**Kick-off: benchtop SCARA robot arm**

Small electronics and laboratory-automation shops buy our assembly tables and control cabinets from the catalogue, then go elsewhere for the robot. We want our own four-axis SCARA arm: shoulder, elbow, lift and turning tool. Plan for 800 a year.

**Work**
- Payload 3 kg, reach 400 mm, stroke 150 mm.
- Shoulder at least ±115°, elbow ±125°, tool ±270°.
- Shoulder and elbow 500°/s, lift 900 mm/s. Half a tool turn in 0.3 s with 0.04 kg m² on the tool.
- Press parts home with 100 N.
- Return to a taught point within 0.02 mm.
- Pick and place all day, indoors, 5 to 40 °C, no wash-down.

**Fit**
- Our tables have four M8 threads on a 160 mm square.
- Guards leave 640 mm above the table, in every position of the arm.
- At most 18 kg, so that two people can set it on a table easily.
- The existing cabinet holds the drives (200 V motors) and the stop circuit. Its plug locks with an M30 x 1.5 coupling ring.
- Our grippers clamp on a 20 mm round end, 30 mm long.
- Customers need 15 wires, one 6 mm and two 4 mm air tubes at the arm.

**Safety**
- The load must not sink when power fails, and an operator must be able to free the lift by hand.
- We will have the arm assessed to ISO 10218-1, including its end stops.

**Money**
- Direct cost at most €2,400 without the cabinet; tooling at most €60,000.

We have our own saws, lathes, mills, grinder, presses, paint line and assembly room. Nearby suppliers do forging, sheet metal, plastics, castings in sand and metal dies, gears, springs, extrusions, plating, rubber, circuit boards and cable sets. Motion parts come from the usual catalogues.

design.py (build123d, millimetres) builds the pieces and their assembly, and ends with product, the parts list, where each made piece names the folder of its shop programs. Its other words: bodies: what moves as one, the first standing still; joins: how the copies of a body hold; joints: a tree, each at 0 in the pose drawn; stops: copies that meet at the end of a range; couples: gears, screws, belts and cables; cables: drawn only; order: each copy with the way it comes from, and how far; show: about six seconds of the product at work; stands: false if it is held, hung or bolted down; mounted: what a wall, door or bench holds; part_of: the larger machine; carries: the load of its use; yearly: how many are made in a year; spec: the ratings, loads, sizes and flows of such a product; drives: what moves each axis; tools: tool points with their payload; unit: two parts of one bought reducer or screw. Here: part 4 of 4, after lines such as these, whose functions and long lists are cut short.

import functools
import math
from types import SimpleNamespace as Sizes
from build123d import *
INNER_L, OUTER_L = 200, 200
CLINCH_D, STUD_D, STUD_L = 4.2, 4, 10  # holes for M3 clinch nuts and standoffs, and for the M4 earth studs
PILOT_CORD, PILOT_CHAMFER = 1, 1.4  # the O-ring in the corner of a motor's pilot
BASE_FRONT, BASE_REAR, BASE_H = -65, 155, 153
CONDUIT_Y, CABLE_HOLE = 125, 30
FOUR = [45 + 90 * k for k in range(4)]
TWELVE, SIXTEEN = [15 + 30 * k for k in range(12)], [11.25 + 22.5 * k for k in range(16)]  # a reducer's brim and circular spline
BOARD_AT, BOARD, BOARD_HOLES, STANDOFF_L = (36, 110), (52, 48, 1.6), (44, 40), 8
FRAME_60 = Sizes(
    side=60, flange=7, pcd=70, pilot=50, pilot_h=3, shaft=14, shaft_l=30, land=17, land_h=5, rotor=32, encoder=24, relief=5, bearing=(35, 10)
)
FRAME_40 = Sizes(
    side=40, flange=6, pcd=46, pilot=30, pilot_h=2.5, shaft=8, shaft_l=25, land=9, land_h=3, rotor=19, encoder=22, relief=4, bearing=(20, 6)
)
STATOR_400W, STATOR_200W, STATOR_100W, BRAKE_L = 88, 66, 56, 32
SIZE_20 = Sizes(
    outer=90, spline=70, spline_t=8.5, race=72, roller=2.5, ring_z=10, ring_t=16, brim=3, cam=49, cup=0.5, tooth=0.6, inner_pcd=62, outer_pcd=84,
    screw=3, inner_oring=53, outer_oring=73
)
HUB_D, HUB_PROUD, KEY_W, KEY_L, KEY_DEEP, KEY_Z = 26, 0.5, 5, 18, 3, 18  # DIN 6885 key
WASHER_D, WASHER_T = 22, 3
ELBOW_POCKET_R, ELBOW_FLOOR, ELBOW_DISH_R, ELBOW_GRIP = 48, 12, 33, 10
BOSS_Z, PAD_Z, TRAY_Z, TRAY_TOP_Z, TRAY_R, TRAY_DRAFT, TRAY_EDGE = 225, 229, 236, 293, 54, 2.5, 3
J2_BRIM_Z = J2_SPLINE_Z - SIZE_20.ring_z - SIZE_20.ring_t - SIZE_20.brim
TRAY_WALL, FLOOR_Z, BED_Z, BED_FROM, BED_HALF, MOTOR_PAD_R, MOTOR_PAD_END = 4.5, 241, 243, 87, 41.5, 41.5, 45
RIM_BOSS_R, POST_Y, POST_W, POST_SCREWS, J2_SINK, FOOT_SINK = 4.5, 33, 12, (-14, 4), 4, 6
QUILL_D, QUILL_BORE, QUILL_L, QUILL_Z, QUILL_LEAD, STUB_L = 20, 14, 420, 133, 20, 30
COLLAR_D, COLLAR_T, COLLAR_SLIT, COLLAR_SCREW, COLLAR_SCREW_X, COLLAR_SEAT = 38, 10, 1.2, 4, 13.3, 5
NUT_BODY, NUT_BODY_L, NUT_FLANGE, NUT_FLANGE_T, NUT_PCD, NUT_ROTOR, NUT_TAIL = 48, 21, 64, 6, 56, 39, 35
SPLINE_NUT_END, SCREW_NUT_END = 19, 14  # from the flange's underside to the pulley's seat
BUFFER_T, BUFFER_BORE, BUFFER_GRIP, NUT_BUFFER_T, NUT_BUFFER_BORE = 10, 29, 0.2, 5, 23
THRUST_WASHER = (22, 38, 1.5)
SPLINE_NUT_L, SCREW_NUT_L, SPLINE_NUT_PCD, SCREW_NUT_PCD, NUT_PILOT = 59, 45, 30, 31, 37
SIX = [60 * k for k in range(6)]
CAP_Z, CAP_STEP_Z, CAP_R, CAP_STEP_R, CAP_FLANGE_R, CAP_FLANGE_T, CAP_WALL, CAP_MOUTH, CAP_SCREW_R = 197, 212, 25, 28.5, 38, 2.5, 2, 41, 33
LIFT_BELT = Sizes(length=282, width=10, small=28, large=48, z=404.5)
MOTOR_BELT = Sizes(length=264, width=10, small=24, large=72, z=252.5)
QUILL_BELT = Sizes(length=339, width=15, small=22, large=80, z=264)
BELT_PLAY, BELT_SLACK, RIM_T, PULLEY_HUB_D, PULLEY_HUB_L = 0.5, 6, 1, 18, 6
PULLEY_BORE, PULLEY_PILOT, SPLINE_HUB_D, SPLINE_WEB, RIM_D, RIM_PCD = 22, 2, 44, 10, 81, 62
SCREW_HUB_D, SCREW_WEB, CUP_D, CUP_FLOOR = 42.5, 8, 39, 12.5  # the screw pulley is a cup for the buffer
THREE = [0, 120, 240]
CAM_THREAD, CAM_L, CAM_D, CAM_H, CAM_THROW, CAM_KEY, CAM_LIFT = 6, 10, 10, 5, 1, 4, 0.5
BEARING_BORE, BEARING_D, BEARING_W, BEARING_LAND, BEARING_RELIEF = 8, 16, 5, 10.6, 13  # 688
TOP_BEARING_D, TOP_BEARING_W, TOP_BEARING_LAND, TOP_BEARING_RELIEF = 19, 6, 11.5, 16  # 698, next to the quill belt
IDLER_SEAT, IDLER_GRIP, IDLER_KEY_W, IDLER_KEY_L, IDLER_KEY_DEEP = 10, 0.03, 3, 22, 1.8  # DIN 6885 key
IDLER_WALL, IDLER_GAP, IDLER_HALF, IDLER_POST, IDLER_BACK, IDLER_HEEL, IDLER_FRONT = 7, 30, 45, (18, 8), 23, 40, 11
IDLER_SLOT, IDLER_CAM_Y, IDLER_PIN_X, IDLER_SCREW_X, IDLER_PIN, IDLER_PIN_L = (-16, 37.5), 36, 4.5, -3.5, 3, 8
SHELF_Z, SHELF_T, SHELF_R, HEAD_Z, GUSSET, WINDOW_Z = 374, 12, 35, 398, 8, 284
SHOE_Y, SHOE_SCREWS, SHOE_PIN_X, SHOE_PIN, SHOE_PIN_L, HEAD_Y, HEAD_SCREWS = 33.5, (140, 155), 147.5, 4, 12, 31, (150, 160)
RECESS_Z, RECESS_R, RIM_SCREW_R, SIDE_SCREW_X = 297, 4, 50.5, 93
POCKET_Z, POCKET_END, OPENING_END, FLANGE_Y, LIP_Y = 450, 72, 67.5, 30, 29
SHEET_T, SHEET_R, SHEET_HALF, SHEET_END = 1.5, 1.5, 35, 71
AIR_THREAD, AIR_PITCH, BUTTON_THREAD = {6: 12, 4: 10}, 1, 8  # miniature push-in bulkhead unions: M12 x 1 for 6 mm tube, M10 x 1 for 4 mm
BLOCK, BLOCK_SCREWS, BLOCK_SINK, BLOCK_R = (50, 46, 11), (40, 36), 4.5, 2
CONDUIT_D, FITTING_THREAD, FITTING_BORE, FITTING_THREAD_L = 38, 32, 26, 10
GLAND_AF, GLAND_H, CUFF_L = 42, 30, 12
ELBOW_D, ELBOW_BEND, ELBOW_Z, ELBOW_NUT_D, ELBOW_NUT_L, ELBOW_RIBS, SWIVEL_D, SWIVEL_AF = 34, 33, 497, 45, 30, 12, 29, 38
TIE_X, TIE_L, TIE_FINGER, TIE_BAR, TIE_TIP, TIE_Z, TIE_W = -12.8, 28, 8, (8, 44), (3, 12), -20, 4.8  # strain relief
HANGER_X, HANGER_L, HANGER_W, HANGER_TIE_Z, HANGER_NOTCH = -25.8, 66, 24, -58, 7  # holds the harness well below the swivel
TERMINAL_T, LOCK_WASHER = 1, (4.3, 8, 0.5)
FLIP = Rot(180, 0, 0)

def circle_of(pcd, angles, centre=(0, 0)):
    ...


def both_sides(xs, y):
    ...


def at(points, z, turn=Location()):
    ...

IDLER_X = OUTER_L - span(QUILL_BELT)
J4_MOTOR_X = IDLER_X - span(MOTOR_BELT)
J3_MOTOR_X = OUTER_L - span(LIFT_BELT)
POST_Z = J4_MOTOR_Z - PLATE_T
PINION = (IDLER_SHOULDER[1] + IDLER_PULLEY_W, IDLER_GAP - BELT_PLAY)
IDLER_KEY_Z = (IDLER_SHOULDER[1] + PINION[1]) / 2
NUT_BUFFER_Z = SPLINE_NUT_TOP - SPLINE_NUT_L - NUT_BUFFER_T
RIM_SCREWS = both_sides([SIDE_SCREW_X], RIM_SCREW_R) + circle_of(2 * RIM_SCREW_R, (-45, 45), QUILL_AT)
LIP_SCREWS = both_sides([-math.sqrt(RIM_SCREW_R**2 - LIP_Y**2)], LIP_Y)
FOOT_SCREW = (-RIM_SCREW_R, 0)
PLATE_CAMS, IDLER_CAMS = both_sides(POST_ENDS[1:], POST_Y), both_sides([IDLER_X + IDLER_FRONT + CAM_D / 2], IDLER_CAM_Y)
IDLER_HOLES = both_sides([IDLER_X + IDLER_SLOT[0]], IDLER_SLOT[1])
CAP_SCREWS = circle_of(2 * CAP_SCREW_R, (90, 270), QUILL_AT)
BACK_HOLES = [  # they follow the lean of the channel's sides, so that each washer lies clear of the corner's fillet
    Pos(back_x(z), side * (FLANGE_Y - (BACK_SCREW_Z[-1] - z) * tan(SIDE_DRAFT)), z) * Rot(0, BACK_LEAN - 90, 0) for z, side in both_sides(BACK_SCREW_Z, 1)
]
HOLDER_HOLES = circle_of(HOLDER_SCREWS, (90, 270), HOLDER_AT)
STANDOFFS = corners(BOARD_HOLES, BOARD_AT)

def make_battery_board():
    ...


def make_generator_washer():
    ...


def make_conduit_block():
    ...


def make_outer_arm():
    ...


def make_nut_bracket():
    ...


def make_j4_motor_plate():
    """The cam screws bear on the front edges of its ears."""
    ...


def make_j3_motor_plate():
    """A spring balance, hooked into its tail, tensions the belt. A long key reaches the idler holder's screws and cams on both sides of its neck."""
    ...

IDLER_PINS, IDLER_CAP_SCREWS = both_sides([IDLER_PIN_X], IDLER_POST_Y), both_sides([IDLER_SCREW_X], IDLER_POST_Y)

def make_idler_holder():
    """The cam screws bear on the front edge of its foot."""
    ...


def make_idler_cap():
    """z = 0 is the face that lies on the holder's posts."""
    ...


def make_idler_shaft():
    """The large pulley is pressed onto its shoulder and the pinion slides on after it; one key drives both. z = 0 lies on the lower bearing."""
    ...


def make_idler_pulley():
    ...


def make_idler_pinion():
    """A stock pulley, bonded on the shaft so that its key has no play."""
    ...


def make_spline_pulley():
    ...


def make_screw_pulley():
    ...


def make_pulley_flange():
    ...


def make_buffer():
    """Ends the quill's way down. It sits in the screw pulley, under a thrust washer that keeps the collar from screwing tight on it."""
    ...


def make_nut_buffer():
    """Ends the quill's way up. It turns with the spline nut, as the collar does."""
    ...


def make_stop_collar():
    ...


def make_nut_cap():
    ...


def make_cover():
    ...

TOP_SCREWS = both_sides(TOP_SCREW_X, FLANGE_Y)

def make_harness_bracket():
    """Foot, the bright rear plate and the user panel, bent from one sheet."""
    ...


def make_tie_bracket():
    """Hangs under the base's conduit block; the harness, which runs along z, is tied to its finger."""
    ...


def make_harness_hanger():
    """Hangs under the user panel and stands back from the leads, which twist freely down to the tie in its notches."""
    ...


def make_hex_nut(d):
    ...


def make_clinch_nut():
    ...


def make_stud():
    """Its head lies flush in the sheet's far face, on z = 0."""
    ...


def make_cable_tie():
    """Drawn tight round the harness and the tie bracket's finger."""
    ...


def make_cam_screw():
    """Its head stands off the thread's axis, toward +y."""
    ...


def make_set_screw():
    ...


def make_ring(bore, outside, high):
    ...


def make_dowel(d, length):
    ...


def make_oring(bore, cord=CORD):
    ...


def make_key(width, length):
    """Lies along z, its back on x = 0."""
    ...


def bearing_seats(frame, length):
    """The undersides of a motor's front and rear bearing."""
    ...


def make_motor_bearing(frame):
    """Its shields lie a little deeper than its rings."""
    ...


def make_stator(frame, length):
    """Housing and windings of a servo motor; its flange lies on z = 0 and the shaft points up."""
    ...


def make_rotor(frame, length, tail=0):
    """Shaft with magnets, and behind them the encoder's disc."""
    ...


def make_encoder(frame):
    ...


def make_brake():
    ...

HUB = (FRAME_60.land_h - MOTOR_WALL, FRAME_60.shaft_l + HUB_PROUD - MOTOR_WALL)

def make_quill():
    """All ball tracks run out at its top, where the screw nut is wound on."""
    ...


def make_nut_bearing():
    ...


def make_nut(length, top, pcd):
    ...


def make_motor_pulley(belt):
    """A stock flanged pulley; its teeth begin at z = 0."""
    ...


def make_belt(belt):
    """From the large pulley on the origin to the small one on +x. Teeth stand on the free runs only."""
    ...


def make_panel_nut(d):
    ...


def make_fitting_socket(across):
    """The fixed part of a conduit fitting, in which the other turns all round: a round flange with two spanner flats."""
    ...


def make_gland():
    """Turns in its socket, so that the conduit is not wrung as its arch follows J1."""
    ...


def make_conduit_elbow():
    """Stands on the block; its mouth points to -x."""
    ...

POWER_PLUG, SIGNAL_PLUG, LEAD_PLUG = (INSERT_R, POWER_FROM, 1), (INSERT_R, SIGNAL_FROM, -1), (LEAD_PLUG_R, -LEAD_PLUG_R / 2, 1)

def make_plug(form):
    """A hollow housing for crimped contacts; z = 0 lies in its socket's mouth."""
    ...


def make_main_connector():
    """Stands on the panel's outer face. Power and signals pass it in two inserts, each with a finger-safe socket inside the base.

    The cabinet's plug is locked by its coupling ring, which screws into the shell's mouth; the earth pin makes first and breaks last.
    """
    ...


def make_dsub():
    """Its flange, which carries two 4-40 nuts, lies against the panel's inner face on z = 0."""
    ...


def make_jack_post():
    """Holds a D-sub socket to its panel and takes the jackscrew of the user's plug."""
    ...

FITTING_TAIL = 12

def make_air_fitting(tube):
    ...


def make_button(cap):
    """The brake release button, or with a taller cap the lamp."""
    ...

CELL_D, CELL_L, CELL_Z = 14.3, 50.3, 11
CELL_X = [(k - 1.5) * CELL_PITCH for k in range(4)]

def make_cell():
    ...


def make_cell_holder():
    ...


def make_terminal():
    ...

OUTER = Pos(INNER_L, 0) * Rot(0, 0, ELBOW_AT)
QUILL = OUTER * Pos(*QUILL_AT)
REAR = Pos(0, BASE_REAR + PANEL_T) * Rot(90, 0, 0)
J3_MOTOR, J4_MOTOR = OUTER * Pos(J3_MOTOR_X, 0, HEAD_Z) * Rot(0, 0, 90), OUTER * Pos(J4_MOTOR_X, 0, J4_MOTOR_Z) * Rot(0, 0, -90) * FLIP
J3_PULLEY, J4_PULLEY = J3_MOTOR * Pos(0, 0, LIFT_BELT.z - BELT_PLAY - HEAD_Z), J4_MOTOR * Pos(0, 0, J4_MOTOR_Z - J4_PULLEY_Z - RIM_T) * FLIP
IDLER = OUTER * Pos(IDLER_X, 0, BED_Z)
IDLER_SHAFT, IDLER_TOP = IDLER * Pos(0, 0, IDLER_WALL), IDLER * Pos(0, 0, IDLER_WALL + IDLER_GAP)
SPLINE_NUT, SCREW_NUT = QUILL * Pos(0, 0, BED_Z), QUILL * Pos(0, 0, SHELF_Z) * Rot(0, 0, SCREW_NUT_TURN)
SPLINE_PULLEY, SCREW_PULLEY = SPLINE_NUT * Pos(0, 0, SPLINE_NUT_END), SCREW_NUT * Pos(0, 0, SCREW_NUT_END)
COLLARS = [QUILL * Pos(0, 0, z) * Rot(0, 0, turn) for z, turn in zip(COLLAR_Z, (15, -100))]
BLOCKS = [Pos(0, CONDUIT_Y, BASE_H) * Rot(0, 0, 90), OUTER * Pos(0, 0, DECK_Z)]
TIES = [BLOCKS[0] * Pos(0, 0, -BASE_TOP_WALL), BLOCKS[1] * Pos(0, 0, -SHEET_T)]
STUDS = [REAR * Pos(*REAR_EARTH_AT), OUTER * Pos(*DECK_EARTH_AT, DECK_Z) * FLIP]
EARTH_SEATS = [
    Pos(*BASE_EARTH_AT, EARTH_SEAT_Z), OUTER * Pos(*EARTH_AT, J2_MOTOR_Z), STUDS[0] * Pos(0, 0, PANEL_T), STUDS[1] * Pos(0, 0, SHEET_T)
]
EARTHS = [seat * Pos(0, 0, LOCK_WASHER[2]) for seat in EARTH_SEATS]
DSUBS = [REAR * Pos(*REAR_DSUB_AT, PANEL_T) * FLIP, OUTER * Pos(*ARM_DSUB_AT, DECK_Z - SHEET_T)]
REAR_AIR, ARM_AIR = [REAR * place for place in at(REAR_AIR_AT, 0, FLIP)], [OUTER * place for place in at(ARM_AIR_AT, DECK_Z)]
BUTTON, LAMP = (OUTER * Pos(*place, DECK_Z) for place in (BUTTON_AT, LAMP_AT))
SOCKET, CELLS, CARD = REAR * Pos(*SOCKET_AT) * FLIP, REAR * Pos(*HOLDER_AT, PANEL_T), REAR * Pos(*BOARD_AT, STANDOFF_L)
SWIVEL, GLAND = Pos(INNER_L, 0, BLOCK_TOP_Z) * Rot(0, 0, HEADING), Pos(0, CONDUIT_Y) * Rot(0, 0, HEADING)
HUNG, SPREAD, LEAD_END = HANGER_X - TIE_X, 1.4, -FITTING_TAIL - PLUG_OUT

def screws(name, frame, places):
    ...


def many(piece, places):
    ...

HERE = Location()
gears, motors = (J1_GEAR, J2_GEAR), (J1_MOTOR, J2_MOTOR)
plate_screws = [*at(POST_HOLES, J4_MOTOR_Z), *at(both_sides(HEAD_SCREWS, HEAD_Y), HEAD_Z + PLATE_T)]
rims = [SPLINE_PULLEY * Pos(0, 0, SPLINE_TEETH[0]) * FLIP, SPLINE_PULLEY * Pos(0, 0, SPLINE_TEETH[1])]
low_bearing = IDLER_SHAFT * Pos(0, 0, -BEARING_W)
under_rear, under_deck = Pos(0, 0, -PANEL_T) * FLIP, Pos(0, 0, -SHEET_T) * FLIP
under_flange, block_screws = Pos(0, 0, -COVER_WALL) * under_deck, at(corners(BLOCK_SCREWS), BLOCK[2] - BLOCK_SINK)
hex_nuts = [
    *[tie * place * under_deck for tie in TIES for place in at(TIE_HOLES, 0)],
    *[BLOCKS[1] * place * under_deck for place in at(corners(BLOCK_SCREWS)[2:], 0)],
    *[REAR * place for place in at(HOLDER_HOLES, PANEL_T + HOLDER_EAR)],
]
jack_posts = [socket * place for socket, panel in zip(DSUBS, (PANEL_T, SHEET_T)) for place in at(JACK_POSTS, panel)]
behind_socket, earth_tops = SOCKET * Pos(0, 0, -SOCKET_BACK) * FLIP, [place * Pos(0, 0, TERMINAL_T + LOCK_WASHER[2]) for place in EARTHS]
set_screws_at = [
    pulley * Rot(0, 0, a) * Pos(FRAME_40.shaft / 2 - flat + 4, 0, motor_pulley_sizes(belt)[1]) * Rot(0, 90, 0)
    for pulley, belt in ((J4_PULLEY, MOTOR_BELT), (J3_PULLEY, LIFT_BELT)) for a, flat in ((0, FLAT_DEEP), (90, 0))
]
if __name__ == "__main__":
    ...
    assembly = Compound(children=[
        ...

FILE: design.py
        *screws("J2 brim screw", HERE, at(circle_of(SIZE_20.outer_pcd, TWELVE, (INNER_L, 0)), J2_BRIM_Z - ELBOW_GRIP, FLIP)),  # J2 brim screw
        *[screw for place in motors for screw in screws("Motor screw", place, at(circle_of(FRAME_60.pcd, FOUR), -FRAME_60.flange, FLIP))],  # Motor screw
        *many(make_oring(FRAME_60.pilot, PILOT_CORD), [place * Pos(0, 0, 0.4 * PILOT_CORD) for place in motors]),  # Pilot O-ring
        *many(make_key(KEY_W, KEY_L), [place * Pos(FRAME_60.shaft / 2 - KEY_DEEP, 0, KEY_Z) for place in motors]),  # Generator key
        *many(make_generator_washer(), [place * Pos(0, 0, HUB[1]) for place in gears]),  # Generator washer
        *screws("Generator screw", HERE, [place * Pos(0, 0, HUB[1] + WASHER_T) for place in gears]),  # Generator screw
        OUTER * make_outer_arm(),  # Outer arm-1
        Pos(0, 0, QUILL_Z) * QUILL * make_quill(),  # Quill-1
        *many(make_stop_collar(), COLLARS),  # Stop collar
        *screws("Collar screw", HERE, [place * Pos(COLLAR_SCREW_X, -COLLAR_SEAT, COLLAR_T / 2) * Rot(90, 0, 0) for place in COLLARS]),  # Collar screw
        *many(make_nut_bearing(), (SPLINE_NUT, SCREW_NUT)),  # Nut bearing
        SPLINE_NUT * make_nut(SPLINE_NUT_L, SPLINE_NUT_END, SPLINE_NUT_PCD),  # Spline nut-1
        QUILL * Pos(0, 0, NUT_BUFFER_Z) * make_nut_buffer(),  # Nut buffer-1
        SCREW_NUT * make_nut(SCREW_NUT_L, SCREW_NUT_END, SCREW_NUT_PCD),  # Screw nut-1
        *[screw for place in (SPLINE_NUT, SCREW_NUT) for screw in screws("Nut screw", place, at(circle_of(NUT_PCD, SIX), NUT_FLANGE_T))],  # Nut screw
        SPLINE_PULLEY * make_spline_pulley(),  # Spline pulley-1
        *screws("Spline pulley screw", SPLINE_PULLEY, at(circle_of(SPLINE_NUT_PCD, FOUR), SPLINE_WEB)),  # Spline pulley screw
        *many(make_pulley_flange(), rims),  # Pulley flange
        *[screw for place in rims for screw in screws("Flange screw", place, at(circle_of(RIM_PCD, THREE), RIM_T))],  # Flange screw
        SCREW_PULLEY * make_screw_pulley(),  # Screw pulley-1
        *screws("Screw pulley screw", SCREW_PULLEY, at(circle_of(SCREW_NUT_PCD, FOUR), SCREW_WEB)),  # Screw pulley screw
        SCREW_PULLEY * Pos(0, 0, CUP_FLOOR) * make_buffer(),  # Buffer-1
        SCREW_PULLEY * Pos(0, 0, CUP_FLOOR + BUFFER_T) * make_ring(*THRUST_WASHER),  # Thrust washer-1
        OUTER * make_nut_bracket(),  # Nut bracket-1
        *many(make_dowel(SHOE_PIN, SHOE_PIN_L), [OUTER * place for place in at(both_sides([SHOE_PIN_X], SHOE_Y), BED_Z - SHOE_PIN_L / 2)]),  # Bracket dowel
        *screws("Bracket screw", OUTER, at(both_sides(SHOE_SCREWS, SHOE_Y), PAD_Z + FOOT_SINK, FLIP)),  # Bracket screw
        IDLER * make_idler_holder(),  # Idler holder-1
        IDLER_TOP * FLIP * make_idler_cap(),  # Idler cap-1
        *many(make_dowel(IDLER_PIN, IDLER_PIN_L), [IDLER_TOP * place for place in at(IDLER_PINS, -IDLER_PIN_L / 2)]),  # Idler dowel
        *screws("Holder screw", OUTER, at(IDLER_HOLES, BED_Z + IDLER_WALL)),  # Holder screw
        *screws("Idler screw", IDLER_TOP, at(IDLER_CAP_SCREWS, IDLER_WALL)),  # Idler screw
        IDLER_SHAFT * make_idler_shaft(),  # Idler shaft-1
        IDLER_SHAFT * Pos(0, 0, PINION[0]) * FLIP * make_idler_pulley(),  # Idler pulley-1
        IDLER_SHAFT * Pos(0, 0, PINION[1]) * FLIP * make_idler_pinion(),  # Idler pinion-1
        IDLER_SHAFT * Pos(IDLER_SEAT / 2 - IDLER_KEY_DEEP, 0, IDLER_KEY_Z) * make_key(IDLER_KEY_W, IDLER_KEY_L),  # Idler key-1
        low_bearing * make_ring(BEARING_BORE, BEARING_LAND, BEARING_W),  # Idler bearing inner-1
        low_bearing * make_ring(BEARING_LAND + 0.4, BEARING_D, BEARING_W),  # Idler bearing outer-1
        IDLER_TOP * make_ring(BEARING_BORE, TOP_BEARING_LAND, TOP_BEARING_W),  # Idler top bearing inner-1
        IDLER_TOP * make_ring(TOP_BEARING_LAND + 0.4, TOP_BEARING_D, TOP_BEARING_W),  # Idler top bearing outer-1
        OUTER * Pos(J4_MOTOR_X, 0, POST_Z) * make_j4_motor_plate(),  # J4 motor plate-1
        OUTER * Pos(J3_MOTOR_X, 0, HEAD_Z) * make_j3_motor_plate(),  # J3 motor plate-1
        *screws("Plate screw", OUTER, plate_screws),  # Plate screw
        *many(make_cam_screw(), [OUTER * place for place in at(IDLER_CAMS, BED_Z + CAM_LIFT) + at(PLATE_CAMS, POST_Z + CAM_LIFT)]),  # Cam screw
        J4_MOTOR * make_stator(FRAME_40, STATOR_100W),  # J4 stator-1
        J4_MOTOR * make_rotor(FRAME_40, STATOR_100W),  # J4 rotor-1
        *many(make_motor_bearing(FRAME_40), [J4_MOTOR * seat for seat in bearing_seats(FRAME_40, STATOR_100W)]),  # J4 motor bearing
        J4_MOTOR * Pos(0, 0, -STATOR_100W) * make_encoder(FRAME_40),  # J4 encoder-1
        J3_MOTOR * make_stator(FRAME_40, STATOR_100W),  # J3 stator-1
        J3_MOTOR * make_rotor(FRAME_40, STATOR_100W, BRAKE_L),  # J3 rotor-1
        *many(make_motor_bearing(FRAME_40), [J3_MOTOR * seat for seat in bearing_seats(FRAME_40, STATOR_100W)]),  # J3 motor bearing
        J3_MOTOR * Pos(0, 0, -STATOR_100W) * make_brake(),  # J3 brake-1
        J3_MOTOR * Pos(0, 0, -STATOR_100W - BRAKE_L) * make_encoder(FRAME_40),  # J3 encoder-1
        *[screw for place in (J4_MOTOR, J3_MOTOR) for screw in screws("Small motor screw", place, at(circle_of(FRAME_40.pcd, FOUR), -FRAME_40.flange, FLIP))],  # Small motor screw
        J4_PULLEY * make_motor_pulley(MOTOR_BELT),  # J4 pulley-1
        J3_PULLEY * make_motor_pulley(LIFT_BELT),  # J3 pulley-1
        *many(make_set_screw(), set_screws_at),  # Set screw
        QUILL * Pos(0, 0, LIFT_BELT.z) * Rot(0, 0, 180) * make_belt(LIFT_BELT),  # Lift belt-1
        QUILL * Pos(0, 0, QUILL_BELT.z) * Rot(0, 0, 180) * make_belt(QUILL_BELT),  # Quill belt-1
        OUTER * Pos(IDLER_X, 0, MOTOR_BELT.z) * Rot(0, 0, 180) * make_belt(MOTOR_BELT),  # Motor belt-1
        QUILL * Pos(0, 0, PAD_Z) * make_nut_cap(),  # Nut cap-1
        *screws("Cap screw", OUTER, at(CAP_SCREWS, PAD_Z - CAP_FLANGE_T, FLIP)),  # Cap screw
        OUTER * make_harness_bracket(),  # Harness bracket-1
        OUTER * make_cover(),  # Cover-1
        *screws("Cover screw", OUTER, [*at(RIM_SCREWS + LIP_SCREWS, RECESS_Z), *at([FOOT_SCREW], TRAY_TOP_Z + SHEET_T)]),  # Cover screw
        *screws("Cover flange screw", OUTER, [*BACK_HOLES, *at(TOP_SCREWS, POCKET_Z)]),  # Cover flange screw
        *many(make_clinch_nut(), [OUTER * place * under_flange for place in BACK_HOLES + at(TOP_SCREWS, POCKET_Z)]),  # Clinch nut
        *many(make_conduit_block(), BLOCKS),  # Conduit block
        *screws("Block bolt", BLOCKS[0], block_screws[:2]),  # Block bolt
        *screws("Block screw", BLOCKS[0], block_screws[2:]),  # Block screw
        *screws("Block screw", BLOCKS[1], block_screws),  # Block screw
        TIES[0] * make_tie_bracket(),  # Tie bracket-1
        TIES[1] * make_harness_hanger(),  # Harness hanger-1
        *many(make_cable_tie(), [TIES[0] * Pos(0, 0, TIE_Z), TIES[1] * Pos(HUNG, 0, HANGER_TIE_Z)]),  # Cable tie
        *many(make_hex_nut(3), hex_nuts),  # Hex nut
        Pos(0, CONDUIT_Y, BASE_H + BLOCK[2]) * make_fitting_socket(GLAND_AF),  # Gland socket-1
        Pos(0, CONDUIT_Y, BASE_H + BLOCK[2]) * make_gland(),  # Conduit gland-1
        BLOCKS[1] * Pos(0, 0, BLOCK[2]) * make_fitting_socket(SWIVEL_AF),  # Swivel socket-1
        SWIVEL * make_conduit_elbow(),  # Conduit elbow-1
        SOCKET * make_main_connector(),  # Main connector-1
        SOCKET * under_rear * make_panel_nut(FITTING_THREAD),  # Connector nut-1
        behind_socket * make_plug(POWER_PLUG),  # Power plug-1
        behind_socket * make_plug(SIGNAL_PLUG),  # Signal plug-1
        *many(make_dsub(), DSUBS),  # User connector
        *many(make_jack_post(), jack_posts),  # Jack post
        *many(make_air_fitting(6), (REAR_AIR[0], ARM_AIR[0])),  # Air fitting 6
        *many(make_air_fitting(4), REAR_AIR[1:] + ARM_AIR[1:]),  # Air fitting 4
        BUTTON * make_button(7),  # Brake button-1
        LAMP * make_button(10),  # Lamp-1
        *many(make_plug(LEAD_PLUG), [place * Pos(0, 0, -FITTING_TAIL) * FLIP for place in (BUTTON, LAMP)]),  # Lead plug
        *many(make_panel_nut(AIR_THREAD[6]), (REAR_AIR[0] * under_rear, ARM_AIR[0] * under_deck)),  # Large panel nut
        *many(make_panel_nut(AIR_THREAD[4]), [place * under_rear for place in REAR_AIR[1:]] + [place * under_deck for place in ARM_AIR[1:]]),  # Union nut
        *many(make_panel_nut(BUTTON_THREAD), [place * under_deck for place in (BUTTON, LAMP)]),  # Panel nut
        *screws("Fitting screw", REAR, at(STANDOFFS, STANDOFF_L + BOARD[2])),  # Fitting screw
        *screws("Cell holder screw", REAR, at(HOLDER_HOLES, 0, FLIP)),  # Cell holder screw
        *many(make_ring(3, CLINCH_D, STANDOFF_L), [REAR * place for place in at(STANDOFFS, 0)]),  # Standoff
        CARD * make_battery_board(),  # Battery board-1
        CELLS * make_cell_holder(),  # Cell holder-1
        *many(make_cell(), [CELLS * Pos(x, CELL_L / 2, CELL_Z) * Rot(90, 0, 0) for x in CELL_X]),  # Cell
        *many(make_terminal(), EARTHS),  # Earth terminal
        *many(make_ring(*LOCK_WASHER), EARTH_SEATS + [place * Pos(0, 0, TERMINAL_T) for place in EARTHS]),  # Earth washer
        *screws("Earth screw", HERE, earth_tops[:2]),  # Earth screw
        *many(make_stud(), STUDS),  # Earth stud
        *many(make_hex_nut(4), earth_tops[2:]),  # Earth nut
    ])
